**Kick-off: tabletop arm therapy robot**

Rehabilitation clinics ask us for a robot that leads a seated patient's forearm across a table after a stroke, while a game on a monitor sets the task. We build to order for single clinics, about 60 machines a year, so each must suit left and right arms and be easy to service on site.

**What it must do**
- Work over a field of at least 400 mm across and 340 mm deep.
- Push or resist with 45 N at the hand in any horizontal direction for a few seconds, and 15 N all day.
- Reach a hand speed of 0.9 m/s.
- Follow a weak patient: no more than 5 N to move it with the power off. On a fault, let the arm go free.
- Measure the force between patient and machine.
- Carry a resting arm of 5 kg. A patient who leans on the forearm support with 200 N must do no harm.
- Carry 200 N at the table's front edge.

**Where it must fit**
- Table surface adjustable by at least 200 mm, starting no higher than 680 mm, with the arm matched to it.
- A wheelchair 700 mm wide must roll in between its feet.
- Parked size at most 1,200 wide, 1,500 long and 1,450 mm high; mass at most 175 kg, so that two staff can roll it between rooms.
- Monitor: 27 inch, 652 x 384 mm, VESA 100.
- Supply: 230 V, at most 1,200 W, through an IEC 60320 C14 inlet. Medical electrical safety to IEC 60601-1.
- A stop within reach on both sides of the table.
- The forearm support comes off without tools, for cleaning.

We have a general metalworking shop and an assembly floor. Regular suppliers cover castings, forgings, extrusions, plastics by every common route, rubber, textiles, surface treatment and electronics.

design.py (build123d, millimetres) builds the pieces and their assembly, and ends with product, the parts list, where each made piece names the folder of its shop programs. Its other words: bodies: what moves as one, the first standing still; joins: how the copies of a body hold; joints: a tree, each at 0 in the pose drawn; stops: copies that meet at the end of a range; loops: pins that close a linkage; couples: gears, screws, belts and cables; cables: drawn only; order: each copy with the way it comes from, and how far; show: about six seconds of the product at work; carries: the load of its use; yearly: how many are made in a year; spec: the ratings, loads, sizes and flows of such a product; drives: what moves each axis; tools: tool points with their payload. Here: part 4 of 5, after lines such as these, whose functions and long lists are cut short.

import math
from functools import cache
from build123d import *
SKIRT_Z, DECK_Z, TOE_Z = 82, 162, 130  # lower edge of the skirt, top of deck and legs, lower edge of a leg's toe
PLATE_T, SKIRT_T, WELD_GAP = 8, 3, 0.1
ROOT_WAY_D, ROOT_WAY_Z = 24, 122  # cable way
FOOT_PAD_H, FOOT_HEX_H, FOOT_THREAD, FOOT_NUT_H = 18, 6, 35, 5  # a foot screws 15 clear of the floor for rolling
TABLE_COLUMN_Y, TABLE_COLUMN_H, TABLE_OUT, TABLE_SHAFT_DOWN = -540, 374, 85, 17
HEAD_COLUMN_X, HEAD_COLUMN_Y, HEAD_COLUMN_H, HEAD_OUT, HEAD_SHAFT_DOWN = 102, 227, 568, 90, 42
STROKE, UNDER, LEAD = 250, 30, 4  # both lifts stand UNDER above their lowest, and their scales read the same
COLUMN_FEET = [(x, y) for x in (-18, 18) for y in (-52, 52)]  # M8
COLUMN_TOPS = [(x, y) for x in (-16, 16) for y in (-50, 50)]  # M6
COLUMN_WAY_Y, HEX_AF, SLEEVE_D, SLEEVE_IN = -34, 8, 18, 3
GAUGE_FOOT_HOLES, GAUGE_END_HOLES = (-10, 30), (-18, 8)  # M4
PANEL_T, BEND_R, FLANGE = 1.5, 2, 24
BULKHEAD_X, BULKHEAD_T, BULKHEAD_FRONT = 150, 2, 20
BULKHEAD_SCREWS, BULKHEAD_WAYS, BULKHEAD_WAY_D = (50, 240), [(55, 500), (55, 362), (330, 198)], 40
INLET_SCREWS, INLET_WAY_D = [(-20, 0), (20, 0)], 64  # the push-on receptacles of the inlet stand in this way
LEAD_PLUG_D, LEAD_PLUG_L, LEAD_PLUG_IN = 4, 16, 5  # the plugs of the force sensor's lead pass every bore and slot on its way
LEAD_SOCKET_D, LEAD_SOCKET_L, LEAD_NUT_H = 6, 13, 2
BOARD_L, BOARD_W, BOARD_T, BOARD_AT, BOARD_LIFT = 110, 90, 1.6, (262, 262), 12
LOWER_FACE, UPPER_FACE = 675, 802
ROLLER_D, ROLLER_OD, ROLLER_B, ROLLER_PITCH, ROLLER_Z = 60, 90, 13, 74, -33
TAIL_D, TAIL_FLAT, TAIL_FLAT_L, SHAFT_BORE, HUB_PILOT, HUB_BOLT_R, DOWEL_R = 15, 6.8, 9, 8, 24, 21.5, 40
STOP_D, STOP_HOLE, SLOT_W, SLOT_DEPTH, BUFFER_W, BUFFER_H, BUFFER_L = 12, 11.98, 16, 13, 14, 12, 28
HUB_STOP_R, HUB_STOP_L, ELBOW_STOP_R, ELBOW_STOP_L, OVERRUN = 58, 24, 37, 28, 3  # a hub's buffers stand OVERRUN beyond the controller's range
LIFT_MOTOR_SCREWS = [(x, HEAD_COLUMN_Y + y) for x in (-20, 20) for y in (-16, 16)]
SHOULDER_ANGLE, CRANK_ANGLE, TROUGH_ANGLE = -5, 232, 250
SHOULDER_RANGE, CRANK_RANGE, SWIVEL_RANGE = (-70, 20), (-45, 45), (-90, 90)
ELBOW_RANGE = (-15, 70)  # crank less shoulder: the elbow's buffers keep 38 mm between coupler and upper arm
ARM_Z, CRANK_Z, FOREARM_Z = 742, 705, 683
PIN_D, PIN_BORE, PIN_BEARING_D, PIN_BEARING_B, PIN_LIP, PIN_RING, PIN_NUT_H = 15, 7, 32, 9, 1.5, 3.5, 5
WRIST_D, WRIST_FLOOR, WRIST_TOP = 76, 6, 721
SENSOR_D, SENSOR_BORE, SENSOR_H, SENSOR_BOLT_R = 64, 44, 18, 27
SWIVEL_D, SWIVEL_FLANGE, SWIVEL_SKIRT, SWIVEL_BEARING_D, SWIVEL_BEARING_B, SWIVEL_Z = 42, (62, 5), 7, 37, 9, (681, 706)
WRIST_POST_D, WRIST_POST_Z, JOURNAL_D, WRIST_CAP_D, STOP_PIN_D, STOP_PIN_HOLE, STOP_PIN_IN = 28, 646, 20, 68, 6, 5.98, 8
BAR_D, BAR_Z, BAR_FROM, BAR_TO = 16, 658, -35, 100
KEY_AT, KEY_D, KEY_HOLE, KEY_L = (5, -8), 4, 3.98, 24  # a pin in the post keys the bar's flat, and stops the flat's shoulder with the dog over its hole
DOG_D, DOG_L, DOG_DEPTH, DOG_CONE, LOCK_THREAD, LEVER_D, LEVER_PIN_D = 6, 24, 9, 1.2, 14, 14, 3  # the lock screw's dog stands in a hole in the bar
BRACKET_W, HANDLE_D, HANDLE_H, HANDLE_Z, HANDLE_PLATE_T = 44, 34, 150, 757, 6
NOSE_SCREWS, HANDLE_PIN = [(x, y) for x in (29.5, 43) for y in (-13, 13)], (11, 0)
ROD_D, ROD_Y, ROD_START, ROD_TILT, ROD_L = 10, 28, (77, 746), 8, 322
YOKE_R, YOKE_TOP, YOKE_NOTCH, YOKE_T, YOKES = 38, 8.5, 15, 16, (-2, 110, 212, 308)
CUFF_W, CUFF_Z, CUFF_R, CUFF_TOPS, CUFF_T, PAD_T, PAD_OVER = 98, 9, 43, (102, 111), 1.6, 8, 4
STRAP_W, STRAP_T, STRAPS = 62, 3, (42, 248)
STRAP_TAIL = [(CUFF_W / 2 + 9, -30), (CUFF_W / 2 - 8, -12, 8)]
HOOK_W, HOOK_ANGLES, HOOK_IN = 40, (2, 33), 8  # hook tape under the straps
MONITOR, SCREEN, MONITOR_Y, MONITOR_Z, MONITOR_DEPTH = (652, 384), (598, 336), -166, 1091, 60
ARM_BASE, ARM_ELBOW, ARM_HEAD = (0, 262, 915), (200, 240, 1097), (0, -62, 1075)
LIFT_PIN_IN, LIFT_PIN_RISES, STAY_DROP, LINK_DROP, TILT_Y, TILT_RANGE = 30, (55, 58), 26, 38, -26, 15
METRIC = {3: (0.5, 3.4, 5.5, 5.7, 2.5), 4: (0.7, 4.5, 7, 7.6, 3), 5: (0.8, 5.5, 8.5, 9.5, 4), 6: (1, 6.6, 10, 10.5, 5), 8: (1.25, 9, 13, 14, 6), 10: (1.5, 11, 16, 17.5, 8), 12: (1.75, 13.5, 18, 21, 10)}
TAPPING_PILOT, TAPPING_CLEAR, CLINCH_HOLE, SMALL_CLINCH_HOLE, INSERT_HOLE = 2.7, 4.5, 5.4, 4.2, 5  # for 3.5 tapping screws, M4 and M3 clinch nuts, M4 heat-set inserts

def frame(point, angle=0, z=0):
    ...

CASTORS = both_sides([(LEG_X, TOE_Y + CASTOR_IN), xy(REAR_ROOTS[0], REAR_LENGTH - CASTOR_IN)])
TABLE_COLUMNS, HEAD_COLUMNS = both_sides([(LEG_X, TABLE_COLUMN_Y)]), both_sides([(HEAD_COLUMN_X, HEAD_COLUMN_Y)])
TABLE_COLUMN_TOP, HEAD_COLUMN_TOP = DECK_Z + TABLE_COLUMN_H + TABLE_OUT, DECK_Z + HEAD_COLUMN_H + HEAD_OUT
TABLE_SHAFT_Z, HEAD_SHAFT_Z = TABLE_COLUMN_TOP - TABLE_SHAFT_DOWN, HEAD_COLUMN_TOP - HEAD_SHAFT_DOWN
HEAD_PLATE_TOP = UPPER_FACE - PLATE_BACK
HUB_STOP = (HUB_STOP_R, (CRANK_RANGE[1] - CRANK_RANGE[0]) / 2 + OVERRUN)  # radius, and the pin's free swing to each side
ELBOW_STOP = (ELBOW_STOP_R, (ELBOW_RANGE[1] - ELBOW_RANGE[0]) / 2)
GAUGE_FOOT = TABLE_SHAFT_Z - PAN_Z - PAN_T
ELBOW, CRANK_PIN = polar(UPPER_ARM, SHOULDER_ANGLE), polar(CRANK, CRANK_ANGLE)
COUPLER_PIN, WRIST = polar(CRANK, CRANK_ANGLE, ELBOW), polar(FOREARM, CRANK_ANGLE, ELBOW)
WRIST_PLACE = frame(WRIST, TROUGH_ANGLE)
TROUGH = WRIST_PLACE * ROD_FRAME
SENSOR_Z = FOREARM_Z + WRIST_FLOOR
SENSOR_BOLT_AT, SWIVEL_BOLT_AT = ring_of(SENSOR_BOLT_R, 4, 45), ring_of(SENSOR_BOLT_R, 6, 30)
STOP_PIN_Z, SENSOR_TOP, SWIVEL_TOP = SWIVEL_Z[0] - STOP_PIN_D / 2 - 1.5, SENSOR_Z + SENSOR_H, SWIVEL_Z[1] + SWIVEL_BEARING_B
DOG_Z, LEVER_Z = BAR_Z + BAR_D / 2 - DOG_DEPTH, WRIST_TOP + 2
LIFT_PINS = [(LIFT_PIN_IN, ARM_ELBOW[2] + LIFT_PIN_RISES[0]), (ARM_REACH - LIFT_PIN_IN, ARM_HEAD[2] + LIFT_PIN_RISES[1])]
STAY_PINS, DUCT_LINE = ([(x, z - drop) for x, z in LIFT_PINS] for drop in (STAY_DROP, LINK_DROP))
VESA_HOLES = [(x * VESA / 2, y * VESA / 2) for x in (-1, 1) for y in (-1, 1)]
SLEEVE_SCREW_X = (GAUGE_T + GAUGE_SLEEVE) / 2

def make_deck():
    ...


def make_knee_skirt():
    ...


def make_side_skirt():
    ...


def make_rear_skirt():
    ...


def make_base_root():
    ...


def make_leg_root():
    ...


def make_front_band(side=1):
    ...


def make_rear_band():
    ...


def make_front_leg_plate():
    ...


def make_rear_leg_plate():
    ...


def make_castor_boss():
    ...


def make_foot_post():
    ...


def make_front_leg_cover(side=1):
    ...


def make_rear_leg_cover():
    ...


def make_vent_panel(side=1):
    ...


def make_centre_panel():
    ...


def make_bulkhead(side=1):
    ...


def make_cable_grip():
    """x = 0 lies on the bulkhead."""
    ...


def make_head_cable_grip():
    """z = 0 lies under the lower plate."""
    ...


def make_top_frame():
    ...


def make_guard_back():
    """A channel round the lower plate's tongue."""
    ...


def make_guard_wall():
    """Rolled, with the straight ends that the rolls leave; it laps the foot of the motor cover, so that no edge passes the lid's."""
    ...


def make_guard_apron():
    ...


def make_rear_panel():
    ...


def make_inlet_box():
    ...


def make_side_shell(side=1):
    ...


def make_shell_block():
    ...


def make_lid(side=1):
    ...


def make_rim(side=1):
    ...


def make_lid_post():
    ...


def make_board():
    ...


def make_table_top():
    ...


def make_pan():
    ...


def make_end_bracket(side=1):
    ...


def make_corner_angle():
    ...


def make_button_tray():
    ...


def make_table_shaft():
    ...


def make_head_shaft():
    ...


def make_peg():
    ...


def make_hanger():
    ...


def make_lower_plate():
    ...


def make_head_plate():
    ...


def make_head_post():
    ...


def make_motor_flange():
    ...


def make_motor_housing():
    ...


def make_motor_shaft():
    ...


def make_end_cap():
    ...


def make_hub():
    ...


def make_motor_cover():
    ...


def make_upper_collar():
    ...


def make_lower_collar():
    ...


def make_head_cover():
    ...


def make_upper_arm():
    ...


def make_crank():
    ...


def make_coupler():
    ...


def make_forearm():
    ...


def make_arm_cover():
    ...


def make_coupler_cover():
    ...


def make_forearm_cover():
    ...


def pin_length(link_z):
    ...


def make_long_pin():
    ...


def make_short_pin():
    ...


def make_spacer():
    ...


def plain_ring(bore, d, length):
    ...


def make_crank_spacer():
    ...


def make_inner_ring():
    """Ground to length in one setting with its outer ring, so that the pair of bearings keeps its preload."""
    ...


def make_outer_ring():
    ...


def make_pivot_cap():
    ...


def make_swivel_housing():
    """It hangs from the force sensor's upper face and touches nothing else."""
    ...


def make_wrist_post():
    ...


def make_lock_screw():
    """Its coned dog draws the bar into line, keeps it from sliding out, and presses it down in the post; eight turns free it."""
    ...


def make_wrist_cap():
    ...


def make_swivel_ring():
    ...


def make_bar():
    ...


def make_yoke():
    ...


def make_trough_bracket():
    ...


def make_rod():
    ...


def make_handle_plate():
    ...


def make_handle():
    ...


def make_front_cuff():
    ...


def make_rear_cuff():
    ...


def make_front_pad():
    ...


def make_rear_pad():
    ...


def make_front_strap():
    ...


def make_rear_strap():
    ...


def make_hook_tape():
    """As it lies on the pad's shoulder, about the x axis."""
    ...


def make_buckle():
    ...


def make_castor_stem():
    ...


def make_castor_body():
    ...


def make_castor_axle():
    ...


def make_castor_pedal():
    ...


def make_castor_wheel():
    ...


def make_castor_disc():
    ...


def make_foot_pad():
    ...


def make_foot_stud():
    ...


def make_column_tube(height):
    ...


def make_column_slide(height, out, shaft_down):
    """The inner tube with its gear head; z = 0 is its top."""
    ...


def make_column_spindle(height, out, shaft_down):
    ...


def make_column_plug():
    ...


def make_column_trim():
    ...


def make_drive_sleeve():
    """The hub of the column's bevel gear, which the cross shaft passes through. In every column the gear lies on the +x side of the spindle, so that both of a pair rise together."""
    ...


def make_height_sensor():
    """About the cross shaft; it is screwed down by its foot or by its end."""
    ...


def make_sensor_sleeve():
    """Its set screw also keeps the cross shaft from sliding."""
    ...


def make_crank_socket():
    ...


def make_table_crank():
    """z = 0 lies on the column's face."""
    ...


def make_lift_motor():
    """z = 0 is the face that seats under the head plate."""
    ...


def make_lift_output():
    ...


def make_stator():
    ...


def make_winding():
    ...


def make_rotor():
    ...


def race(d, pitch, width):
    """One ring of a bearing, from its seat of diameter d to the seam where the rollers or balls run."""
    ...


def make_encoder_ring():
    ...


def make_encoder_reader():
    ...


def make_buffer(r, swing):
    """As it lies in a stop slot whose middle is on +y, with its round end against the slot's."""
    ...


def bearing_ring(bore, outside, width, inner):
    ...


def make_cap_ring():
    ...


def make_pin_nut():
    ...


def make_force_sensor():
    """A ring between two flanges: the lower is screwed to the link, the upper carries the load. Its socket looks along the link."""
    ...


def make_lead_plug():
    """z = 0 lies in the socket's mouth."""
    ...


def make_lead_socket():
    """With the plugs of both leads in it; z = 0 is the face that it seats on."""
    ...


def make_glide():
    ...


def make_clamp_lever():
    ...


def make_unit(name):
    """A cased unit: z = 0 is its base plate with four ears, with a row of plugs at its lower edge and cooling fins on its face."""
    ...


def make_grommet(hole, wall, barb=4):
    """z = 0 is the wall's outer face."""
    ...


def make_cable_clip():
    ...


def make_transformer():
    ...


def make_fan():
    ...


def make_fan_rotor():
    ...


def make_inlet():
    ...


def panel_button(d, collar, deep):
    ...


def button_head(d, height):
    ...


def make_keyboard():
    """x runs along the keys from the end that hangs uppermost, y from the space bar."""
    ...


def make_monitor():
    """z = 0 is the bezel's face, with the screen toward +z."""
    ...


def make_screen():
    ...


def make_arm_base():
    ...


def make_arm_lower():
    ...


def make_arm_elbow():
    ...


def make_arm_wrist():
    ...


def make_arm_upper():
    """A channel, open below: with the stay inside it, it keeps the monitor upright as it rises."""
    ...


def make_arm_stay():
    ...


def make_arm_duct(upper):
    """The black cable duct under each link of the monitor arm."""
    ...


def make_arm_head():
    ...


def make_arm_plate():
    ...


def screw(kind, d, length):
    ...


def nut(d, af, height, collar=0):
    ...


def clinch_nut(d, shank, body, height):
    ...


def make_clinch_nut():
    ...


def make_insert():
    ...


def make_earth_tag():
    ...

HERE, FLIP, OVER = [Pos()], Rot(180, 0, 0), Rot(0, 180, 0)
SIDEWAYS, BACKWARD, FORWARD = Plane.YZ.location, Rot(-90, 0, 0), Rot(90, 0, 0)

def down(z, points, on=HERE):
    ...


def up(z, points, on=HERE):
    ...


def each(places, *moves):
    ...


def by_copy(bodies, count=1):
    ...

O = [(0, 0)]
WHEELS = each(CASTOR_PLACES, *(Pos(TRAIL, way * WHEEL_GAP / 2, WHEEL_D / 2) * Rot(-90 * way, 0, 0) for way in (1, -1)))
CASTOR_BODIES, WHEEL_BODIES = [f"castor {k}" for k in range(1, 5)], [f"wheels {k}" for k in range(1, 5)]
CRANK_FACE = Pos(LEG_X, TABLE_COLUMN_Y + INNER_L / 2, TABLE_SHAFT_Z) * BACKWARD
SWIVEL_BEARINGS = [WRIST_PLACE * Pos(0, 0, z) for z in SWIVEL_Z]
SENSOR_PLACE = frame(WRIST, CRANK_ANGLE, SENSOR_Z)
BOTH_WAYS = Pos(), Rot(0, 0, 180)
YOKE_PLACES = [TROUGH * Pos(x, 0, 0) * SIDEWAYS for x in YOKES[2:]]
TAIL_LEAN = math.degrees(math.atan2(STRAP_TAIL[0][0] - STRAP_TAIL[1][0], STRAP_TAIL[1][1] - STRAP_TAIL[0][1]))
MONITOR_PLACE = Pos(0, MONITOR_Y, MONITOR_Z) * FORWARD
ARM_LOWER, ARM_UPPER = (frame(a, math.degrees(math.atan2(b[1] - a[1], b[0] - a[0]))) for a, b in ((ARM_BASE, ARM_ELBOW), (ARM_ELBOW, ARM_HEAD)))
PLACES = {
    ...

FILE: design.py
    "Lead plug": ("forearm", [SENSOR_PLACE * Pos(-SENSOR_D / 2, 0, SENSOR_H / 2) * Rot(0, -90, 0)]),
    "Swivel housing": ("forearm", [frame(WRIST, CRANK_ANGLE)]),
    "Swivel screw": ("forearm", down(SENSOR_H + SWIVEL_FLANGE[1], SWIVEL_BOLT_AT, [SENSOR_PLACE])),
    "Swivel outer race": ("forearm", SWIVEL_BEARINGS),
    "Swivel inner race": ("trough", SWIVEL_BEARINGS),
    "Swivel ring": ("trough", down(SWIVEL_Z[0] + SWIVEL_BEARING_B, O, [WRIST_PLACE])),
    "Wrist post": ("trough", [WRIST_PLACE]),
    "Stop pin": ("trough", [WRIST_PLACE * Pos(WRIST_POST_D / 2 - STOP_PIN_IN, 0, STOP_PIN_Z) * SIDEWAYS]),
    "Key pin": ("trough", down(WRIST_POST_Z, [KEY_AT], [WRIST_PLACE])),
    "Glide": ("trough", down(WRIST_POST_Z, O, [WRIST_PLACE])),
    "Wrist cap": ("trough", [WRIST_PLACE]),
    "Lock screw": ("trough", [WRIST_PLACE]),
    "Clamp lever": ("trough", down(LEVER_Z, O, [WRIST_PLACE])),
    "Lever pin": ("trough", [WRIST_PLACE * Pos(0, LEVER_D / 2, LEVER_Z + 4) * FORWARD]),
    "Bar": ("trough", [WRIST_PLACE * Pos(0, 0, BAR_Z) * Rot(0, 90, 0)]),
    "Bar pin": ("trough", [WRIST_PLACE * Pos(BAR_TO - 15, 20, BAR_Z) * FORWARD]),
    "Trough bracket": ("trough", [WRIST_PLACE]),
    "Nose insert": ("trough", up(HANDLE_Z, NOSE_SCREWS, [WRIST_PLACE])),
    "Handle plate": ("trough", down(HANDLE_Z - HANDLE_PLATE_T, O, [WRIST_PLACE])),
    "Nose screw": ("trough", up(HANDLE_Z - HANDLE_PLATE_T, NOSE_SCREWS, [WRIST_PLACE])),
    "Handle": ("trough", down(HANDLE_Z, O, [WRIST_PLACE])),
    "Handle pin": ("trough", down(HANDLE_Z - HANDLE_PLATE_T, [HANDLE_PIN], [WRIST_PLACE])),
    "Handle screw": ("trough", up(HANDLE_Z - HANDLE_PLATE_T, O, [WRIST_PLACE])),
    "Rod": ("trough", [TROUGH * Pos(2, y) * SIDEWAYS for y in (ROD_Y, -ROD_Y)]),
    "Yoke": ("trough", YOKE_PLACES),
    "Yoke screw": ("trough", each(YOKE_PLACES, *(Pos(way * (ROD_Y + ROD_D / 2 + 5), 0, YOKE_T / 2) * Rot(0, 90 * way, 0) for way in (1, -1)))),
    "Front cuff": ("trough", [TROUGH]),
    "Rear cuff": ("trough", [TROUGH]),
    "Front pad": ("trough", [TROUGH]),
    "Rear pad": ("trough", [TROUGH]),
    "Front strap": ("trough", [TROUGH * Pos(STRAPS[0], 0)]),
    "Rear strap": ("trough", [TROUGH * Pos(STRAPS[1], 0)]),
    "Hook tape": ("trough", each(each([TROUGH * Pos(x + HOOK_IN + HOOK_W / 2, 0, top - CUFF_R) for x, top in zip(STRAPS, CUFF_TOPS)], *BOTH_WAYS), Pos(0, CUFF_W / 2 - CUFF_R) * Rot(HOOK_ANGLES[0], 0, 0))),
    "Buckle": ("trough", each(each([TROUGH * Pos(x + STRAP_W / 2, 0) for x in STRAPS], *BOTH_WAYS), Pos(0, *STRAP_TAIL[0]) * Rot(TAIL_LEAN, 0, 0) * Pos(0, STRAP_T / 2, 9) * FLIP)),
    "Monitor arm base": ("head", [frame(ARM_BASE)]),
    "Monitor arm bolt": ("head", up(HEAD_COLUMN_TOP, [ARM_BASE])),
    "Monitor arm lower link": ("monitor lower link", [ARM_LOWER]),
    "Monitor arm lower duct": ("monitor lower link", [ARM_LOWER]),
    "Monitor arm elbow": ("monitor elbow", [ARM_UPPER]),
    "Monitor arm stay": ("monitor stay", [ARM_UPPER]),
    "Monitor arm wrist": ("monitor wrist", [ARM_UPPER]),
    "Monitor arm upper link": ("monitor upper link", [ARM_UPPER]),
    "Monitor arm upper duct": ("monitor upper link", [ARM_UPPER]),
    "Monitor arm head": ("monitor head", [frame(ARM_HEAD)]),
    "Monitor arm plate": ("monitor", [frame(ARM_HEAD)]),
    "Monitor": ("monitor", [MONITOR_PLACE]),
    "Screen": ("monitor", [MONITOR_PLACE]),
    "Monitor screw": ("monitor", up(-MONITOR_DEPTH - 3, VESA_HOLES, [MONITOR_PLACE])),
}
# Standard screws and pins: standard, diameter, length
SCREWS = {
    "Root screw": ("ISO4762", 8, 16), "Leg cover screw": ("TAPPING", 3.5, 16), "Column screw": ("ISO4762", 8, 20), "Sleeve screw": ("ISO4026", 4, 5), "Crank screw": ("ISO4762", 4, 40),
    "Lift motor screw": ("ISO4762", 5, 35), "Deck screw": ("ISO4762", 4, 12), "Frame screw": ("ISO7380", 4, 8), "Centre screw": ("ISO7380", 4, 8), "Rear screw": ("ISO7380", 4, 8),
    "Low block screw": ("ISO4762", 4, 16), "High block screw": ("ISO7380", 4, 10), "Lid screw": ("TAPPING", 3.5, 13), "Unit screw": ("ISO7380", 4, 8), "Standoff screw": ("ISO7380", 3, 6), "Board screw": ("ISO7380", 3, 6),
    "Transformer bolt": ("ISO4762", 8, 100), "Earth screw": ("ISO7380", 4, 8), "Fan screw": ("ISO7380", 4, 35), "Inlet screw": ("ISO10642", 3, 8), "Pan screw": ("ISO7380", 4, 8),
    "Table column screw": ("ISO7380", 6, 12), "Table screw": ("TAPPING", 3.5, 9.5), "Tray screw": ("TAPPING", 3.5, 9.5), "Peg screw": ("ISO4762", 5, 10), "Post screw": ("ISO4762", 8, 40),
    "Post dowel": ("ISO2338", 6, 20), "Head column screw": ("ISO4762", 6, 35), "Motor screw": ("ISO4762", 5, 50), "End cap screw": ("ISO4762", 5, 16), "Encoder set screw": ("ISO4026", 4, 6),
    "Reader screw": ("ISO4762", 3, 12), "Hub dowel": ("ISO2338", 5, 16), "Hub screw": ("ISO4762", 6, 65), "Motor cover screw": ("ISO4762", 4, 12), "Collar screw": ("ISO7380", 3, 10),
    "Head cover screw": ("ISO4762", 4, 16), "Link screw": ("ISO10642", 4, 12), "Sensor screw": ("ISO7380", 4, 12), "Stop pin": ("ISO8734", STOP_PIN_D, 16), "Bar pin": ("ISO2338", 4, 40),
    "Nose screw": ("ISO7380", 4, 12), "Handle screw": ("ISO7380", 8, 40), "Yoke screw": ("ISO4026", 4, 5), "Monitor arm bolt": ("ISO4762", 10, 45), "Monitor screw": ("ISO7380", 4, 10),
    "Clip screw": ("ISO7380", 4, 8), "Grip screw": ("TAPPING", 3.5, 13), "Head grip screw": ("ISO4762", 5, 70), "Earth stud": ("STUD", 4, 10), "Lever pin": ("ISO2338", LEVER_PIN_D, LEVER_D), "Handle pin": ("ISO2338", 3, 12),
    "Hub stop pin": ("ISO8734", STOP_D, HUB_STOP_L), "Elbow stop pin": ("ISO8734", STOP_D, ELBOW_STOP_L), "Key pin": ("ISO8734", KEY_D, KEY_L), "Swivel screw": ("ISO7380", 4, 10),
    "Guard screw": ("ISO7380", 4, 10), "Table sensor screw": ("ISO7380", 4, 8), "Head sensor screw": ("ISO4762", 4, 35),
}


def placed(name, shape=None):
    shape = shape or screw(*SCREWS[name])
    return [place * shape for place in PLACES[name][1]]


if __name__ == "__main__":
    assembly = Compound(children=[
        *placed("Deck", make_deck()),  # Deck
        *placed("Knee skirt", make_knee_skirt()),  # Knee skirt
        *placed("Side skirt", make_side_skirt()),  # Side skirt
        *placed("Rear skirt", make_rear_skirt()),  # Rear skirt
        *placed("Base root", make_base_root()),  # Base root
        *placed("Leg root", make_leg_root()),  # Leg root
        *placed("Root screw"),  # Root screw
        *placed("Right leg band", make_front_band()),  # Right leg band
        *placed("Left leg band", make_front_band(-1)),  # Left leg band
        *placed("Rear leg band", make_rear_band()),  # Rear leg band
        *placed("Front leg plate", make_front_leg_plate()),  # Front leg plate
        *placed("Rear leg plate", make_rear_leg_plate()),  # Rear leg plate
        *placed("Castor boss", make_castor_boss()),  # Castor boss
        *placed("Foot post", make_foot_post()),  # Foot post
        *placed("Right leg cover", make_front_leg_cover()),  # Right leg cover
        *placed("Left leg cover", make_front_leg_cover(-1)),  # Left leg cover
        *placed("Rear leg cover", make_rear_leg_cover()),  # Rear leg cover
        *placed("Leg cover screw"),  # Leg cover screw
        *placed("Castor stem", make_castor_stem()),  # Castor stem
        *placed("Castor body", make_castor_body()),  # Castor body
        *placed("Castor pedal", make_castor_pedal()),  # Castor pedal
        *placed("Castor axle", make_castor_axle()),  # Castor axle
        *placed("Castor wheel", make_castor_wheel()),  # Castor wheel
        *placed("Castor disc", make_castor_disc()),  # Castor disc
        *placed("Foot pad", make_foot_pad()),  # Foot pad
        *placed("Foot stud", make_foot_stud()),  # Foot stud
        *placed("Foot nut", nut(10, 16, FOOT_NUT_H)),  # Foot nut
        *placed("Cable clip", make_cable_clip()),  # Cable clip
        *placed("Clip screw"),  # Clip screw
        *placed("Table column", make_column_tube(TABLE_COLUMN_H)),  # Table column
        *placed("Table column trim", make_column_trim()),  # Table column trim
        *placed("Table column slide", make_column_slide(TABLE_COLUMN_H, TABLE_OUT, TABLE_SHAFT_DOWN)),  # Table column slide
        *placed("Table spindle", make_column_spindle(TABLE_COLUMN_H, TABLE_OUT, TABLE_SHAFT_DOWN)),  # Table spindle
        *placed("Table sleeve", make_drive_sleeve()),  # Table sleeve
        *placed("Crank socket", make_crank_socket()),  # Crank socket
        *placed("Head column", make_column_tube(HEAD_COLUMN_H)),  # Head column
        *placed("Head column trim", make_column_trim()),  # Head column trim
        *placed("Head column slide", make_column_slide(HEAD_COLUMN_H, HEAD_OUT, HEAD_SHAFT_DOWN)),  # Head column slide
        *placed("Column plug", make_column_plug()),  # Column plug
        *placed("Head spindle", make_column_spindle(HEAD_COLUMN_H, HEAD_OUT, HEAD_SHAFT_DOWN)),  # Head spindle
        *placed("Head sleeve", make_drive_sleeve()),  # Head sleeve
        *placed("Column screw"),  # Column screw
        *placed("Table shaft", make_table_shaft()),  # Table shaft
        *placed("Head shaft", make_head_shaft()),  # Head shaft
        *placed("Height sensor", make_height_sensor()),  # Height sensor
        *placed("Sensor sleeve", make_sensor_sleeve()),  # Sensor sleeve
        *placed("Sleeve screw"),  # Sleeve screw
        *placed("Table sensor screw"),  # Table sensor screw
        *placed("Head sensor screw"),  # Head sensor screw
        *placed("Table crank", make_table_crank()),  # Table crank
        *placed("Crank screw"),  # Crank screw
        *placed("Lift motor", make_lift_motor()),  # Lift motor
        *placed("Lift output", make_lift_output()),  # Lift output
        *placed("Lift motor screw"),  # Lift motor screw
        *placed("Right vent panel", make_vent_panel()),  # Right vent panel
        *placed("Left vent panel", make_vent_panel(-1)),  # Left vent panel
        *placed("Centre panel", make_centre_panel()),  # Centre panel
        *placed("Right bulkhead", make_bulkhead()),  # Right bulkhead
        *placed("Left bulkhead", make_bulkhead(-1)),  # Left bulkhead
        *placed("Top frame", make_top_frame()),  # Top frame
        *placed("Rear panel", make_rear_panel()),  # Rear panel
        *placed("Inlet box", make_inlet_box()),  # Inlet box
        *placed("Vent nut", make_clinch_nut()),  # Vent nut
        *placed("Centre nut", make_clinch_nut()),  # Centre nut
        *placed("Bulkhead nut", make_clinch_nut()),  # Bulkhead nut
        *placed("Deck screw"),  # Deck screw
        *placed("Frame screw"),  # Frame screw
        *placed("Centre screw"),  # Centre screw
        *placed("Rear screw"),  # Rear screw
        *placed("Right shell", make_side_shell()),  # Right shell
        *placed("Left shell", make_side_shell(-1)),  # Left shell
        *placed("Shell block", make_shell_block()),  # Shell block
        *placed("Block insert", make_insert()),  # Block insert
        *placed("Low block screw"),  # Low block screw
        *placed("High block screw"),  # High block screw
        *placed("Right lid", make_lid()),  # Right lid
        *placed("Left lid", make_lid(-1)),  # Left lid
        *placed("Right rim", make_rim()),  # Right rim
        *placed("Left rim", make_rim(-1)),  # Left rim
        *placed("Lid post", make_lid_post()),  # Lid post
        *placed("Lid screw"),  # Lid screw
        *placed("Servo drive", make_unit("Servo drive")),  # Servo drive
        *placed("Drive supply", make_unit("Drive supply")),  # Drive supply
        *placed("Contactor", make_unit("Contactor")),  # Contactor
        *placed("Safety relay", make_unit("Safety relay")),  # Safety relay
        *placed("Computer", make_unit("Computer")),  # Computer
        *placed("Logic supply", make_unit("Logic supply")),  # Logic supply
        *placed("Unit screw"),  # Unit screw
        *placed("Standoff screw"),  # Standoff screw
        *placed("Grommet", make_grommet(BULKHEAD_WAY_D, BULKHEAD_T)),  # Grommet
        *placed("Inlet grommet", make_grommet(INLET_WAY_D, PANEL_T)),  # Inlet grommet
        *placed("Deck grommet", make_grommet(ROOT_WAY_D, PLATE_T, 0.8)),  # Deck grommet
        *placed("Cable grip", make_cable_grip()),  # Cable grip
        *placed("Grip screw"),  # Grip screw
        *placed("Standoff", nut(3, 5.5, BOARD_LIFT)),  # Standoff
        *placed("Interface board", make_board()),  # Interface board
        *placed("Board screw"),  # Board screw
        *placed("Transformer", make_transformer()),  # Transformer
        *placed("Transformer bolt"),  # Transformer bolt
        *placed("Transformer nut", nut(8, 13, 6.8, 2.4)),  # Transformer nut
        *placed("Earth washer", plain_ring(4.3, 8, 0.5)),  # Earth washer
        *placed("Earth tag", make_earth_tag()),  # Earth tag
        *placed("Earth screw"),  # Earth screw
        *placed("Earth stud"),  # Earth stud
        *placed("Earth nut", nut(4, 7, 3.2, 1.8)),  # Earth nut
        *placed("Fan", make_fan()),  # Fan
        *placed("Fan rotor", make_fan_rotor()),  # Fan rotor
        *placed("Fan screw"),  # Fan screw
        *placed("Fan nut", nut(4, 7, 3.2, 1.8)),  # Fan nut
        *placed("Mains inlet", make_inlet()),  # Mains inlet
        *placed("Inlet screw"),  # Inlet screw
        *placed("Inlet nut", clinch_nut(3, SMALL_CLINCH_HOLE, 6.3, 1.5)),  # Inlet nut
        *placed("Table top", make_table_top()),  # Table top
        *placed("Table pan", make_pan()),  # Table pan
        *placed("Right end bracket", make_end_bracket()),  # Right end bracket
        *placed("Left end bracket", make_end_bracket(-1)),  # Left end bracket
        *placed("Corner angle", make_corner_angle()),  # Corner angle
        *placed("Angle nut", make_clinch_nut()),  # Angle nut
        *placed("Tab nut", make_clinch_nut()),  # Tab nut
        *placed("Pan screw"),  # Pan screw
        *placed("Table column screw"),  # Table column screw
        *placed("Table screw"),  # Table screw
        *placed("Button tray", make_button_tray()),  # Button tray
        *placed("Tray screw"),  # Tray screw
        *placed("Stop button", panel_button(22, 29, 26)),  # Stop button
        *placed("Stop button head", button_head(38, 24)),  # Stop button head
        *placed("Stop button nut", plain_ring(22, 29, 6)),  # Stop button nut
        *placed("Push button", panel_button(16, 22, 22)),  # Push button
        *placed("Push button head", button_head(19, 16)),  # Push button head
        *placed("Push button nut", plain_ring(16, 22, 4)),  # Push button nut
        *placed("Peg", make_peg()),  # Peg
        *placed("Peg screw"),  # Peg screw
        *placed("Hanger", make_hanger()),  # Hanger
        *placed("Keyboard", make_keyboard()),  # Keyboard
        *placed("Head plate", make_head_plate()),  # Head plate
        *placed("Lower plate", make_lower_plate()),  # Lower plate
        *placed("Head post", make_head_post()),  # Head post
        *placed("Post screw"),  # Post screw
        *placed("Post dowel"),  # Post dowel
        *placed("Head cable grip", make_head_cable_grip()),  # Head cable grip
        *placed("Head grip screw"),  # Head grip screw
        *placed("Lead socket", make_lead_socket()),  # Lead socket
        *placed("Lead socket nut", nut(LEAD_SOCKET_D, 8, LEAD_NUT_H)),  # Lead socket nut
        *placed("Guard back", make_guard_back()),  # Guard back
        *placed("Guard wall", make_guard_wall()),  # Guard wall
        *placed("Guard apron", make_guard_apron()),  # Guard apron
        *placed("Guard screw"),  # Guard screw
        *placed("Head column screw"),  # Head column screw
        *placed("Motor flange", make_motor_flange()),  # Motor flange
        *placed("Motor housing", make_motor_housing()),  # Motor housing
        *placed("Motor screw"),  # Motor screw
        *placed("Stator", make_stator()),  # Stator
        *placed("Winding", make_winding()),  # Winding
        *placed("Rotor", make_rotor()),  # Rotor
        *placed("Motor shaft", make_motor_shaft()),  # Motor shaft
        *placed("Roller outer ring", race(ROLLER_OD, ROLLER_PITCH, ROLLER_B)),  # Roller outer ring
        *placed("Roller inner ring", race(ROLLER_D, ROLLER_PITCH, ROLLER_B)),  # Roller inner ring
        *placed("End cap", make_end_cap()),  # End cap
        *placed("End cap screw"),  # End cap screw
        *placed("Encoder ring", make_encoder_ring()),  # Encoder ring
        *placed("Encoder set screw"),  # Encoder set screw
        *placed("Encoder reader", make_encoder_reader()),  # Encoder reader
        *placed("Reader screw"),  # Reader screw
        *placed("Hub stop pin"),  # Hub stop pin
        *placed("Buffer", make_buffer(*HUB_STOP)),  # Buffer
        *placed("Elbow stop pin"),  # Elbow stop pin
        *placed("Elbow buffer", make_buffer(*ELBOW_STOP)),  # Elbow buffer
        *placed("Hub", make_hub()),  # Hub
        *placed("Hub dowel"),  # Hub dowel
        *placed("Hub screw"),  # Hub screw
        *placed("Motor cover", make_motor_cover()),  # Motor cover
        *placed("Motor cover screw"),  # Motor cover screw
        *placed("Upper collar", make_upper_collar()),  # Upper collar
        *placed("Lower collar", make_lower_collar()),  # Lower collar
        *placed("Collar screw"),  # Collar screw
        *placed("Head cover", make_head_cover()),  # Head cover
        *placed("Head cover screw"),  # Head cover screw
        *placed("Upper arm", make_upper_arm()),  # Upper arm
        *placed("Crank", make_crank()),  # Crank
        *placed("Coupler", make_coupler()),  # Coupler
        *placed("Forearm", make_forearm()),  # Forearm
        *placed("Upper arm cover", make_arm_cover()),  # Upper arm cover
        *placed("Coupler cover", make_coupler_cover()),  # Coupler cover
        *placed("Forearm cover", make_forearm_cover()),  # Forearm cover
        *placed("Link screw"),  # Link screw
        *placed("Pivot outer race", race(PIN_BEARING_D, PIN_D + 7, PIN_BEARING_B)),  # Pivot outer race
        *placed("Pivot inner race", race(PIN_D, PIN_D + 7, PIN_BEARING_B)),  # Pivot inner race
        *placed("Outer ring", make_outer_ring()),  # Outer ring
        *placed("Inner ring", make_inner_ring()),  # Inner ring
        *placed("Long pin", make_long_pin()),  # Long pin
        *placed("Short pin", make_short_pin()),  # Short pin
        *placed("Spacer", make_spacer()),  # Spacer
        *placed("Crank spacer", make_crank_spacer()),  # Crank spacer
        *placed("Pin nut", make_pin_nut()),  # Pin nut
        *placed("Pivot cap", make_pivot_cap()),  # Pivot cap
        *placed("Cap ring", make_cap_ring()),  # Cap ring
        *placed("Force sensor", make_force_sensor()),  # Force sensor
        *placed("Sensor screw"),  # Sensor screw
        *placed("Lead plug", make_lead_plug()),  # Lead plug
        *placed("Swivel housing", make_swivel_housing()),  # Swivel housing
        *placed("Swivel screw"),  # Swivel screw
        *placed("Swivel outer race", bearing_ring(JOURNAL_D, SWIVEL_BEARING_D, SWIVEL_BEARING_B, False)),  # Swivel outer race
        *placed("Swivel inner race", bearing_ring(JOURNAL_D, SWIVEL_BEARING_D, SWIVEL_BEARING_B, True)),  # Swivel inner race
        *placed("Swivel ring", make_swivel_ring()),  # Swivel ring
        *placed("Wrist post", make_wrist_post()),  # Wrist post
        *placed("Stop pin"),  # Stop pin
        *placed("Key pin"),  # Key pin
        *placed("Glide", make_glide()),  # Glide
        *placed("Wrist cap", make_wrist_cap()),  # Wrist cap
        *placed("Lock screw", make_lock_screw()),  # Lock screw
        *placed("Clamp lever", make_clamp_lever()),  # Clamp lever
        *placed("Lever pin"),  # Lever pin
        *placed("Bar", make_bar()),  # Bar
        *placed("Bar pin"),  # Bar pin
        *placed("Trough bracket", make_trough_bracket()),  # Trough bracket
        *placed("Nose insert", make_insert()),  # Nose insert
        *placed("Handle plate", make_handle_plate()),  # Handle plate
        *placed("Nose screw"),  # Nose screw
        *placed("Handle", make_handle()),  # Handle
        *placed("Handle pin"),  # Handle pin
        *placed("Handle screw"),  # Handle screw
        *placed("Rod", make_rod()),  # Rod
        *placed("Yoke", make_yoke()),  # Yoke
        *placed("Yoke screw"),  # Yoke screw
        *placed("Front cuff", make_front_cuff()),  # Front cuff
        *placed("Rear cuff", make_rear_cuff()),  # Rear cuff
        *placed("Front pad", make_front_pad()),  # Front pad
        *placed("Rear pad", make_rear_pad()),  # Rear pad
        *placed("Front strap", make_front_strap()),  # Front strap
        *placed("Rear strap", make_rear_strap()),  # Rear strap
        *placed("Hook tape", make_hook_tape()),  # Hook tape
        *placed("Buckle", make_buckle()),  # Buckle
        *placed("Monitor arm base", make_arm_base()),  # Monitor arm base
        *placed("Monitor arm bolt"),  # Monitor arm bolt
        *placed("Monitor arm lower link", make_arm_lower()),  # Monitor arm lower link
        *placed("Monitor arm lower duct", make_arm_duct(False)),  # Monitor arm lower duct
        *placed("Monitor arm elbow", make_arm_elbow()),  # Monitor arm elbow
        *placed("Monitor arm stay", make_arm_stay()),  # Monitor arm stay
        *placed("Monitor arm wrist", make_arm_wrist()),  # Monitor arm wrist
        *placed("Monitor arm upper link", make_arm_upper()),  # Monitor arm upper link
        *placed("Monitor arm upper duct", make_arm_duct(True)),  # Monitor arm upper duct
        *placed("Monitor arm head", make_arm_head()),  # Monitor arm head
        *placed("Monitor arm plate", make_arm_plate()),  # Monitor arm plate
        *placed("Monitor", make_monitor()),  # Monitor
        *placed("Screen", make_screen()),  # Screen
        *placed("Monitor screw"),  # Monitor screw
    ])


# ======== The product
def copies(name, *numbers):
    return [f"{name}-{k}" for k in numbers or range(1, len(PLACES[name][1]) + 1)]


def on_side(name, side):
    return [copy for copy, place in zip(copies(name), PLACES[name][1]) if place.position.X * side > 0]


def at(point, z):
    return [point[0], point[1], z]


def heading(place, axis=(0, 0, 1)):
    return [round(v, 6) for v in (place * Pos(*axis)).position - place.position]


def thread(d, start, end, male=False, pitch=None):
    return {"male": male, "d": d, "pitch": pitch or METRIC[d][0], "from": list(start), "to": list(end)}


def threads(d, points, start, end, **kind):
    return [thread(d, at(p, start), at(p, end), **kind) for p in points]


def made(material, finish, *names, **more):
    return {name: {"folder": name.lower().replace(" ", "_"), "material": material, "finish": finish, **more} for name in names}


def bought(what, material, finish, grams, tapped_holes=None):
    return {"bought": what, "material": material, "finish": finish, "grams": grams, **({"threads": tapped_holes} if tapped_holes else {})}


def column(name, what, height, grams):
    return {f"{name} column": bought(what, "aluminium", DARK_PAINT, grams, threads(8, COLUMN_FEET, 0, 14)),
            f"{name} column slide": bought(what, "aluminium", "aluminium", 0.8 * grams, threads(6, COLUMN_TOPS, 0, -12)),
            f"{name} spindle": bought(what, "steel", "steel", 1.1 * height),
            f"{name} sleeve": bought(what, "steel", "blackened steel", 85)}


STEEL, SHEET, ALUMINIUM, STAINLESS, ACETAL = "mild steel S235", "steel DC01", "aluminium 6061-T6", "stainless steel 303", "acetal (POM)"
TOUGH = "alloy steel 42CrMo4"  # bar that is sold hardened and tempered
DARK_PAINT, LINK_PAINT, WHITE, DARK, BLACK = "#3a3e47 paint", "#4c5058 paint", "#e4e5e9 plastic", "#3a3e47 plastic", "#16171b plastic"
CASTOR = "twin-wheel medical castor 100, M12 x 20 stem, total brake, 100 kg"
FOOT = "levelling foot 46, M10 x 35"
TABLE_COLUMN = "lifting column 64 x 134, 429 closed, stroke 250, self-locking lead screw Tr14 x 4 with bevel gearbox 1:1, hex 8 drive, 1000 N"
HEAD_COLUMN = "lifting column 64 x 134, 628 closed, stroke 250, self-locking lead screw Tr14 x 4 with bevel gearbox 1:1, hex 8 drive, 1000 N"
LIFT_MOTOR = "worm gear motor 24 V 90 W, 2.5 N m, 180 rpm, hollow hex 8 output, with holding brake, end switches and built-in controller (soft start, 6 A limit)"
GAUGE = "geared potentiometer 10 k, 80 turns, 0.1 per cent linear, hollow hex 8 hub"
SWIVEL_BEARING = "deep groove ball bearing 6904 ZZ, 20 x 37 x 9, static rating 3.7 kN"
BUFFER = "polyurethane spring bar 14 x 12, 90 Shore A, cut to 28"
COUPLING = "keyed nano circular panel coupler, 6 poles, M6 x 0.5 with nut and two plugs"
MOTOR = "frameless torque motor 150 x 25, bore 98, 9 N m, peak 25 N m, 48 V, with thermistor"
ROLLER = "crossed roller bearing 60 x 90 x 13, split outer ring, 24.3 kN, greased for oscillation"
PIVOT_BEARING = "angular contact ball bearing 7002 AC, 15 x 32 x 9, non-contact seals, matched in pairs"
ENCODER = "absolute angle sensor kit, 18 bit, BiSS-C, 5 V, magnet hub for a 15 mm shaft and read head"
STOP = "low stop button 22 mm, 38 mm yellow head, latching, 2 NC, 24 V 3 A"
BUTTON = "flush push button 16 mm, 1 NO, 24 V 2 A"
ARM = "gas-sprung monitor arm with friction torque hinges, VESA 100, 9 kg"
DISPLAY = "27 inch LCD monitor, 24 V 35 W, VESA 100"
FAN = "axial fan 120 x 120 x 25, 24 V 4 W, 135 m3/h"
PIECES = {
    **made(STEEL, DARK_PAINT, "Deck", "Knee skirt", "Side skirt", "Rear skirt", "Base root", "Leg root", "Right leg band", "Left leg band", "Rear leg band", "Front leg plate", "Rear leg plate",
           "Castor boss", "Foot post", "Top frame", "Right end bracket", "Left end bracket", "Corner angle"),
    **made(SHEET, DARK_PAINT, "Right vent panel", "Left vent panel", "Centre panel", "Rear panel", "Inlet box", "Table pan", "Button tray", "Guard back", "Guard wall", "Guard apron"),
    **made("galvanised steel DX51D", "zinc steel", "Right bulkhead", "Left bulkhead"),
    **made("ABS", WHITE, "Right leg cover", "Left leg cover", "Rear leg cover", "Right shell", "Left shell", "Shell block", "Right rim", "Left rim", "Lid post"),
    **made("ABS", DARK, "Right lid", "Left lid"),
    **made("phenolic laminate", "#eeede8 plastic", "Table top"),
    **made(STAINLESS, "stainless steel", "Table shaft", "Head shaft", "Inner ring", "Outer ring", "Crank spacer", "Swivel ring"),
    **made(TOUGH, "chrome", "Bar", "Rod"),
    **made(TOUGH, "blackened steel", "Long pin", threads=threads(PIN_D, O, -pin_length(FOREARM_Z), 8 - pin_length(FOREARM_Z), male=True, pitch=1)),
    **made(TOUGH, "blackened steel", "Short pin", threads=threads(PIN_D, O, -pin_length(CRANK_Z), 8 - pin_length(CRANK_Z), male=True, pitch=1)),
    **made("steel C45", "blackened steel", "Wrist post", threads=threads(JOURNAL_D, O, WRIST_TOP, SWIVEL_TOP, male=True, pitch=1) + threads(8, O, WRIST_TOP, WRIST_TOP - LOCK_THREAD - 4)),
    **made(TOUGH, "blackened steel", "Lock screw", threads=threads(8, O, WRIST_TOP - LOCK_THREAD, WRIST_TOP + 2, male=True)),
    **made(ALUMINIUM, "#16171b paint", "Wrist cap", threads=threads(JOURNAL_D, O, SWIVEL_TOP, WRIST_TOP, pitch=1)),
    **made("steel C45", "blackened steel", "Motor shaft", "Swivel housing"),
    **made(ALUMINIUM, "aluminium", "Head plate", "Lower plate", "Head post", "Motor housing", "End cap"),

    **made(ALUMINIUM, "#25272c paint", "Motor flange", "Hub", "Spacer", "Peg"),
    **made(ALUMINIUM, LINK_PAINT, "Upper arm", "Crank", "Coupler", "Forearm", "Yoke", "Handle plate"),
    **made("aluminium 5052-H32", LINK_PAINT, "Upper arm cover", "Coupler cover", "Forearm cover"),
    **made("aluminium 5052-H32", "aluminium", "Hanger"),
    **made("PA12", WHITE, "Upper collar", "Head cover"),
    **made("ABS", WHITE, "Motor cover", "Lower collar"),
    **made("PA12", "#4c5058 plastic", "Trough bracket"),
    **made("PA12", BLACK, "Front cuff", "Rear cuff", "Cable grip", "Head cable grip"),
    **made("foam", "#1b2230 plastic", "Front pad", "Rear pad"),
    **made("fabric", BLACK, "Front strap", "Rear strap"),
    **made(ACETAL, "#4c5058 plastic", "Pivot cap"),
    **made(ACETAL, "#eeede8 plastic", "Handle"),
    **made("FR4", "green", "Interface board"),
    **{name: {"bought": f"{kind} {'M' * (kind not in ('TAPPING', 'ISO2338'))}{d}x{length}"} for name, (kind, d, length) in SCREWS.items()},
    **{name: {"bought": "ISO7380 M4x8", "finish": "blackened steel"} for name in ("Pan screw", "Rear screw")},
    **{name: {"bought": "CLINCH M4"} for name in ("Vent nut", "Centre nut", "Bulkhead nut", "Angle nut", "Tab nut")}, "Inlet nut": {"bought": "CLINCH M3"},
    **{name: bought(f"hardened dowel pin {d} m6 x {length}, steel, ISO 8734", "hardened steel", "ground steel", round(d * d * length / 162)) for name, (kind, d, length) in SCREWS.items() if kind == "ISO8734"},
    "Foot nut": {"bought": "ISO4035 M10", "finish": "brass"}, "Transformer nut": {"bought": "ISO7040 M8"}, "Fan nut": {"bought": "ISO10511 M4"}, "Earth nut": {"bought": "ISO10511 M4"},
    "Nose insert": {"bought": "INSERT M4x8"}, "Block insert": {"bought": "INSERT M4x8"}, "Cap ring": {"bought": "ORING 40x1"},
    "Pivot outer race": bought(PIVOT_BEARING, "bearing steel", "ground steel", 18), "Pivot inner race": bought(PIVOT_BEARING, "bearing steel", "ground steel", 12),
    "Swivel outer race": bought(SWIVEL_BEARING, "bearing steel", "ground steel", 24), "Swivel inner race": bought(SWIVEL_BEARING, "bearing steel", "ground steel", 13),
    "Castor stem": bought(CASTOR, "steel", "#6d7076 plastic", 120, threads(12, O, TOE_Z, TOE_Z + 20, male=True)),
    "Castor body": bought(CASTOR, "PA6", WHITE, 190), "Castor pedal": bought(CASTOR, "PA6", "#55585e plastic", 20),
    "Castor axle": bought(CASTOR, "steel", "steel", 35), "Castor wheel": bought(CASTOR, "PA6", "#6d7076 plastic", 110), "Castor disc": bought(CASTOR, "PA6", WHITE, 20),
    "Foot pad": bought(FOOT, "PA6", WHITE, 20), "Foot stud": bought(FOOT, "steel", "zinc steel", 35, threads(10, O, FOOT_PAD_H + FOOT_HEX_H, FOOT_PAD_H + FOOT_HEX_H + FOOT_THREAD, male=True)),
    **column("Table", TABLE_COLUMN, TABLE_COLUMN_H, 2000), **column("Head", HEAD_COLUMN, HEAD_COLUMN_H, 2900),
    "Crank socket": bought(TABLE_COLUMN, "steel", "blackened steel", 80, threads(4, O, -14, -28)),
    "Head column trim": bought(HEAD_COLUMN, "PA6", "#c9cbd0 plastic", 6), "Column plug": bought(HEAD_COLUMN, "PA6", BLACK, 4),
    "Table column trim": bought(TABLE_COLUMN, "PA6", DARK, 6),
    "Height sensor": bought(GAUGE, "PA6", BLACK, 60, threads(4, [(0, y) for y in GAUGE_FOOT_HOLES], -GAUGE_FOOT, 8 - GAUGE_FOOT) + [thread(4, (0, HEAD_SHAFT_DOWN, z), (0, HEAD_SHAFT_DOWN - 12, z)) for z in GAUGE_END_HOLES]),
    "Sensor sleeve": bought(GAUGE, "steel", "blackened steel", 45, threads(4, [(SLEEVE_SCREW_X, 0)], SLEEVE_D / 2, HEX_AF / 2)),
    "Table crank": bought("crank handle 64 with hex 8 shank and turning grip", "PA6-GF30", BLACK, 110),
    "Lift motor": bought(LIFT_MOTOR, "zinc", "zinc", 1400, threads(5, [(x, y - HEAD_COLUMN_Y) for x, y in LIFT_MOTOR_SCREWS], 0, -13)), "Lift output": bought(LIFT_MOTOR, "steel", "steel", 80),
    "Servo drive": bought("servo drive 48 V, 20 A, peak 50 A, BiSS-C, EtherCAT, safe torque off", "aluminium", "#2c5d9c paint", 700),
    "Drive supply": bought("enclosed power supply 48 V 1000 W, 21 A, peak 42 A", "aluminium", "aluminium", 2000),
    "Contactor": bought("safety contactor 2 x 50 A DC, force-guided, coil 24 V 4 W", "PA6", "grey plastic", 350),
    "Safety relay": bought("two-channel safety relay 24 V 2 W, cross-fault detection, monitored reset, feedback loop, 3 force-guided contacts 8 A", "PA6", "#e0ae22 plastic", 190),
    "Computer": bought("fanless real-time computer, 24 V 60 W", "aluminium", "#25272c paint", 3500),
    "Logic supply": bought("medical power supply 24 V 400 W, 16.7 A", "aluminium", "aluminium", 620),
    "Grommet": bought("rubber grommet for a 40 mm hole, 40 x 32, 2 mm panel", "rubber", "black rubber", 7),
    "Inlet grommet": bought("rubber grommet for a 64 mm hole, 1.5 mm panel", "rubber", "black rubber", 11),
    "Deck grommet": bought("rubber grommet for a 24 mm hole, 8 mm plate", "rubber", "black rubber", 6),
    "Cable clip": bought("nylon P-clip 6 mm, 10 wide, M4, black", "PA6", BLACK, 0.6),
    "Standoff": bought("hexagon standoff M3 x 12", "brass", "brass", 2, threads(3, O, 0, BOARD_LIFT)),
    "Transformer": bought("toroidal medical isolation transformer 230 V 1200 VA with thermal fuse and inrush limiter", "copper", "black plastic", 9800),
    "Buckle": bought("webbing loop for a 62 mm strap", "acetal (POM)", "#2b2e35 plastic", 4),
    "Hook tape": bought("self-adhesive hook tape 40 wide, cut to 23", "fabric", BLACK, 0.5),
    "Glide": bought("self-adhesive furniture glide 25 x 2, PTFE on a rubber back", "rubber", "#6d7076 plastic", 2),
    "Earth washer": bought("toothed lock washer DIN 6798 A 4.3", "spring steel", "zinc steel", 0.2), "Earth tag": bought("ring terminal M4, 1.5 mm2", "copper", "tin", 1),
    "Fan": bought(FAN, "PBT", BLACK, 102), "Fan rotor": bought(FAN, "PBT", DARK, 70),
    "Mains inlet": bought("IEC appliance inlet with switch and fuse, C14, 10 A, screwed", "PA6", BLACK, 30),
    "Stop button": bought(STOP, "PA6", BLACK, 30, threads(22, O, 0, -12, male=True, pitch=1.5)), "Stop button head": bought(STOP, "PA6", "#e0ae22 plastic", 10),
    "Stop button nut": bought(STOP, "PA6", BLACK, 4, threads(22, O, 0, 6, pitch=1.5)),
    "Push button": bought(BUTTON, "PA6", BLACK, 10, threads(16, O, 0, -12, male=True, pitch=1)), "Push button head": bought(BUTTON, "PA6", "#c9cbd0 plastic", 3),
    "Push button nut": bought(BUTTON, "PA6", BLACK, 2, threads(16, O, 0, 4, pitch=1)),
    "Keyboard": bought("wireless keyboard with touchpad, 354 x 140", "ABS", "#2b2e35 plastic", 390),
    "Stator": bought(MOTOR, "laminated silicon steel", "steel", 877), "Winding": bought(MOTOR, "copper, potted", "copper", 355), "Rotor": bought(MOTOR, "steel ring with neodymium magnets", "nickel", 603),
    "Roller outer ring": bought(ROLLER, "bearing steel", "ground steel", 170), "Roller inner ring": bought(ROLLER, "bearing steel", "ground steel", 130),
    "Encoder ring": bought(ENCODER, "steel", "blackened steel", 112, [thread(4, (0, -13.5, -14), (0, -TAIL_D / 2, -14))]), "Encoder reader": bought(ENCODER, "zinc", "zinc", 32),
    "Buffer": bought(BUFFER, "TPU", "black rubber", 5), "Elbow buffer": bought(BUFFER, "TPU", "black rubber", 5),
    "Pin nut": bought("slotted lock nut KM2, M15 x 1", "steel", "steel", 10, threads(PIN_D, O, 0, -PIN_NUT_H, pitch=1)),
    "Force sensor": bought("six-axis force sensor, flange to flange, 64 x 18 with a 44 mm through hole, 1000 N, 100 N m, 24 V, RS-485", "stainless steel", "stainless steel", 180,
                           threads(4, SENSOR_BOLT_AT, 0, 7.5) + threads(4, SWIVEL_BOLT_AT, SENSOR_H, SENSOR_H - 6.5) + [thread(LEAD_PLUG_D, (-SENSOR_D / 2, 0, SENSOR_H / 2), (LEAD_PLUG_IN - SENSOR_D / 2, 0, SENSOR_H / 2), pitch=0.5)]),
    "Lead plug": bought("keyed nano circular plug 4 x 16, 6 poles, screw coupling", "brass", "nickel", 1, threads(LEAD_PLUG_D, O, 0, -LEAD_PLUG_IN, male=True, pitch=0.5)),
    "Lead socket": bought(COUPLING, "brass", "nickel", 4, threads(LEAD_SOCKET_D, O, 0, -LEAD_SOCKET_L, male=True, pitch=0.5)),
    "Lead socket nut": bought(COUPLING, "brass", "nickel", 0.5, threads(LEAD_SOCKET_D, O, 0, LEAD_NUT_H, pitch=0.5)),
    "Clamp lever": bought("thumb lever 28, bore 8, drilled for a cross pin", "zinc", "#16171b paint", 14),
    "Monitor arm base": bought(ARM, "aluminium", "#9a9ca1 paint", 300, threads(10, O, HEAD_PLATE_TOP, HEAD_PLATE_TOP + 25)),
    "Monitor arm lower link": bought(ARM, "aluminium", "#9a9ca1 paint", 650), "Monitor arm upper link": bought(ARM, "aluminium", "#9a9ca1 paint", 780),
    "Monitor arm elbow": bought(ARM, "aluminium", "#9a9ca1 paint", 170), "Monitor arm wrist": bought(ARM, "aluminium", "#9a9ca1 paint", 150), "Monitor arm stay": bought(ARM, "aluminium", "#9a9ca1 paint", 200),
    "Monitor arm lower duct": bought(ARM, "ABS", BLACK, 25), "Monitor arm upper duct": bought(ARM, "ABS", BLACK, 40), "Monitor arm head": bought(ARM, "steel", "#9a9ca1 paint", 230),
    "Monitor arm plate": bought(ARM, "steel", "#9a9ca1 paint", 320),
    "Monitor": bought(DISPLAY, "ABS", "#0c0c0f plastic", 4300, threads(4, VESA_HOLES, -MONITOR_DEPTH, 10 - MONITOR_DEPTH)), "Screen": bought(DISPLAY, "glass", "#3b82b8 plastic", 1000),
}
BODIES = {"frame": []}
for name, (bodies, places) in PLACES.items():
    for copy, body in zip(copies(name), [bodies] * len(places) if isinstance(bodies, str) else bodies):
        BODIES.setdefault(body, []).append(copy)

SIDES = (("Right", 1), ("Left", -1))
# Each leg: its top plate, band, root plate, castor boss, foot post and cover
LEGS = [("Front leg plate-1", "Right leg band-1", "Leg root-1", "Castor boss-1", "Foot post-1", "Right leg cover-1"), ("Front leg plate-2", "Left leg band-1", "Leg root-2", "Castor boss-4", "Foot post-4", "Left leg cover-1"),
        ("Rear leg plate-1", "Rear leg band-1", "Leg root-3", "Castor boss-2", "Foot post-2", "Rear leg cover-1"), ("Rear leg plate-2", "Rear leg band-2", "Leg root-4", "Castor boss-3", "Foot post-3", "Rear leg cover-2")]


def joined(how, firsts, seconds):
    """Pairs them off in turn; a single second takes all."""
    return [[a, seconds[k % len(seconds)], how] for k, a in enumerate(firsts)]


JOINS = [
    # MIG fillets, from inside and below
    *joined("weld", copies("Knee skirt") + copies("Side skirt") + copies("Rear skirt") + copies("Base root"), ["Deck-1"]),
    *joined("weld", copies("Base root"), copies("Side skirt")), *joined("weld", copies("Base root", 1, 2), ["Knee skirt-1"]), *joined("weld", copies("Base root", 3, 4), ["Rear skirt-1"]),
    *(join for leg in LEGS for join in joined("weld", leg[1:5], leg[:1]) + joined("weld", leg[2:3], leg[1:2])),
    ["Inlet box-1", "Rear panel-1", "weld"], *joined("press", copies("Head column trim") + copies("Table column trim"), copies("Head column") + copies("Table column")),
    *joined("press", copies("Column plug"), by_copy(copies("Head column slide"), 2)),
    *joined("press", copies("Centre nut"), ["Centre panel-1"]),
    *(join for word, side in SIDES for join in joined("press", on_side("Vent nut", side), [f"{word} vent panel-1"]) + joined("press", on_side("Bulkhead nut", side), [f"{word} bulkhead-1"])),
    *(join for word, side in SIDES for join in joined("press", on_side("Tab nut", side), [f"{word} end bracket-1"]) + joined("snap", on_side("Grommet", side), [f"{word} bulkhead-1"])),
    *joined("press", copies("Angle nut"), by_copy(copies("Corner angle"), 4)), *joined("press", copies("Inlet nut"), ["Inlet box-1"]), ["Earth stud-1", "Rear panel-1", "press"],
    ["Inlet grommet-1", "Rear panel-1", "snap"], ["Deck grommet-1", "Deck-1", "snap"],
    *joined("weld", copies("Guard wall"), ["Guard back-1"]), *joined("weld", copies("Guard wall"), ["Guard apron-1"]),
    # The inserts are melted in, not pressed
    *joined("press", copies("Block insert"), copies("Shell block")), *joined("press", copies("Nose insert"), ["Trough bracket-1"]),
    # Methacrylate adhesive on ABS
    *(join for word, side in SIDES for join in joined("glue", on_side("Shell block", side), [f"{word} shell-1"]) + joined("glue", on_side("Lid post", side), [f"{word} lid-1"])),
    *joined("glue", copies("Lid post", 1, 2, 3), ["Right rim-1"]), *joined("glue", copies("Lid post", 6, 7, 8), ["Left rim-1"]),
    ["Hanger-1", "Keyboard-1", "glue"], ["Hanger-1", "Peg-1", "rests"],
    # Stators and rotors are bonded, as their maker asks
    *joined("glue", copies("Stator"), copies("Motor housing")), *joined("glue", copies("Rotor"), copies("Motor shaft")),
    *joined("press", copies("Post dowel"), ["Head post-2", "Head post-1", "Head post-1", "Head post-2"]), *joined("press", copies("Hub dowel"), copies("Hub")),
    *joined("press", copies("Pivot outer race"), by_copy(["Upper arm-1", "Coupler-1", "Coupler-1"], 2)), *joined("press", copies("Swivel outer race"), ["Swivel housing-1"]),
    # The O-rings are squeezed, and the caps prise out
    *joined("press", copies("Cap ring"), copies("Pivot cap")), *joined("press", copies("Cap ring"), ["Upper arm-1", "Coupler-1", "Coupler-1", "Forearm-1", "Forearm-1", "Crank-1"]),
    # These pins go in with retaining compound
    ["Stop pin-1", "Wrist post-1", "press"], ["Bar pin-1", "Bar-1", "press"], ["Lever pin-1", "Lock screw-1", "press"], ["Handle pin-1", "Handle plate-1", "press"],
    ["Key pin-1", "Wrist post-1", "press"], *joined("press", copies("Hub stop pin") + ["Elbow stop pin-1"], copies("Motor flange") + ["Upper arm-1"]),
    # The buffers are bonded to the floors of their slots; the glide, the wipe-clean pads and the hook tape are self-adhesive
    *joined("glue", copies("Buffer"), by_copy(copies("Hub"), 2)), *joined("glue", copies("Elbow buffer"), ["Crank-1"]), ["Glide-1", "Wrist post-1", "glue"],
    *joined("glue", ["Front pad-1", "Rear pad-1"], ["Front cuff-1", "Rear cuff-1"]),
    *joined("glue", copies("Rod") + ["Bar-1"], ["Trough bracket-1"]),
    # Each strap is sewn to the tape on one side. Its other end is drawn over the arm by its buckle, and pressed onto the hook tape there
    *joined("glue", copies("Hook tape"), by_copy(["Front pad-1", "Rear pad-1"], 2)), *joined("sew", ["Front strap-1", "Rear strap-1"], copies("Hook tape", 1, 3)),
    *joined("sew", copies("Buckle"), by_copy(["Front strap-1", "Rear strap-1"], 2)),
]

X, Y, Z, MINUS_X, MINUS_Y, MINUS_Z = [1, 0, 0], [0, 1, 0], [0, 0, 1], [-1, 0, 0], [0, -1, 0], [0, 0, -1]


def hinge(name, on, moves, point, axis=Z, **more):
    return {"name": name, "type": "hinge", "on": on, "moves": moves, "at": list(point), "axis": axis, **more}


def lift(name, body, columns, top, **more):
    return {"name": name, "type": "slide", "on": "frame", "moves": body, "at": at(columns[0], top), "axis": Z, "range": [-UNDER, STROKE - UNDER], **more}


RAISED, LIFT_AXIS = {"monitor lift": 30}, heading(ARM_UPPER, MINUS_Y)
LIFT_AT, STAY_AT = ([tuple((ARM_UPPER * Pos(x, 0, z)).position) for x, z in pins] for pins in (LIFT_PINS, STAY_PINS))
# The interface board compares the two height sensors: it lets the head down only as far as the table's mark, and sends it up ahead of a rising table.
# The shoulder and crank ranges cover a field of 460 x 380 about (0, -630), and the hubs' buffers stand beyond them; their difference is the elbow's angle, which has buffers of its own.
JOINTS = [
    lift("head lift", "head", HEAD_COLUMNS, HEAD_COLUMN_TOP, after={"table lift": -UNDER}),
    lift("table lift", "table", TABLE_COLUMNS, TABLE_COLUMN_TOP, after={"head lift": STROKE - UNDER}, holds_by=["Table spindle-1", "Table column-1"]),
    hinge("shoulder", "head", "upper arm", (0, 0, UPPER_FACE), range=list(SHOULDER_RANGE)),
    hinge("crank", "head", "crank", (0, 0, LOWER_FACE), range=list(CRANK_RANGE)),
    hinge("elbow", "upper arm", "forearm", at(ELBOW, ARM_Z), range=list(ELBOW_RANGE)),
    hinge("crank pin", "crank", "coupler", at(CRANK_PIN, ARM_Z)),
    hinge("trough swivel", "forearm", "trough", at(WRIST, SENSOR_Z), range=list(SWIVEL_RANGE)),
    hinge("table crank", "table", "table crank", CRANK_FACE.position, Y),
    hinge("table shaft", "table", "table shaft", (0, TABLE_COLUMN_Y, TABLE_SHAFT_Z), X),
    hinge("head shaft", "head", "head shaft", (0, HEAD_COLUMN_Y, HEAD_SHAFT_Z), X),
    *(hinge(f"table spindle {k + 1}", "table", f"table spindle {k + 1}", at(point, TABLE_SHAFT_Z)) for k, point in enumerate(TABLE_COLUMNS)),
    *(hinge(f"head spindle {k + 1}", "head", f"head spindle {k + 1}", at(point, HEAD_SHAFT_Z)) for k, point in enumerate(HEAD_COLUMNS)),
    hinge("monitor base", "head", "monitor lower link", ARM_BASE, range=[-90, 90], after=RAISED, holds_by=["Monitor arm base-1", "Monitor arm lower link-1"]),
    hinge("monitor elbow", "monitor lower link", "monitor elbow", ARM_ELBOW, range=[-30, 180], after=RAISED, holds_by=["Monitor arm lower link-1", "Monitor arm elbow-1"]),
    hinge("monitor lift", "monitor elbow", "monitor upper link", LIFT_AT[0], LIFT_AXIS, range=[-5, 35], holds_by=["Monitor arm elbow-1", "Monitor arm upper link-1"]),
    hinge("monitor stay", "monitor elbow", "monitor stay", STAY_AT[0], LIFT_AXIS),
    hinge("monitor wrist", "monitor upper link", "monitor wrist", LIFT_AT[1], LIFT_AXIS),
    hinge("monitor swivel", "monitor wrist", "monitor head", ARM_HEAD, range=[-120, 55], after=RAISED, holds_by=["Monitor arm wrist-1", "Monitor arm head-1"]),
    hinge("monitor tilt", "monitor head", "monitor", (0, ARM_HEAD[1] + TILT_Y, ARM_HEAD[2]), MINUS_X, range=[-TILT_RANGE, TILT_RANGE], after=RAISED, holds_by=["Monitor arm head-1", "Monitor arm plate-1"]),
    *(hinge(body, "frame", body, at(point, TOE_Z)) for body, point in zip(CASTOR_BODIES, CASTORS)),
    *(hinge(body, castor, body, wheel.position, heading(wheel)) for body, castor, wheel in zip(WHEEL_BODIES, CASTOR_BODIES, WHEELS[::2])),
]
LIFTS = (("Table", "table"), ("Head", "head"))
TURN = 360 / LEAD  # degrees of a spindle for a millimetre of lift
# Each cross shaft meshes with both of its spindles, which turn the same way; the first spindle's nut sets the ratio for both
COUPLES = [
    *({"follows": f"{body} spindle 1", "drive": f"{body} lift", "ratio": TURN, "between": [f"{name} spindle-1", f"{name} column-1"], "unit": True} for name, body in LIFTS),
    *({"follows": f"{body} shaft", "drive": f"{body} spindle 1", "ratio": 1, "between": [f"{name} sleeve-1", f"{name} spindle-1"], "unit": True} for name, body in LIFTS),
    *({"follows": f"{body} spindle 2", "drive": f"{body} shaft", "ratio": 1, "between": [f"{name} spindle-2", f"{name} sleeve-2"], "unit": True} for name, body in LIFTS),
    {"follows": "table crank", "drive": "table shaft", "ratio": -1, "between": ["Crank socket-1", "Table sleeve-1"], "unit": True},
]


def put(what, way=None, travel=60):
    what = [what] if isinstance(what, str) else what
    names = [copy for name in what for copy in (copies(name) if name in PLACES else [name])]
    return {"put": names, **({"from": way, "travel": travel} if way else {})}


def along_axis(what, travel=30, way=1):
    """Steps that bring each copy in along its own z axis: screws, nuts, pins and inserts."""
    steps = {}
    for copy in put(what)["put"]:
        name, _, number = copy.rpartition("-")
        steps.setdefault(tuple(heading(PLACES[name][1][int(number) - 1], (0, 0, way))), []).append(copy)
    return [put(names, list(axis), travel) for axis, names in steps.items()]


def group(name, *steps):
    return {"group": name, "steps": list(steps)}


def some(name, k, count):
    """The k-th run of `count` copies."""
    return copies(name, *range(count * (k - 1) + 1, count * k + 1))
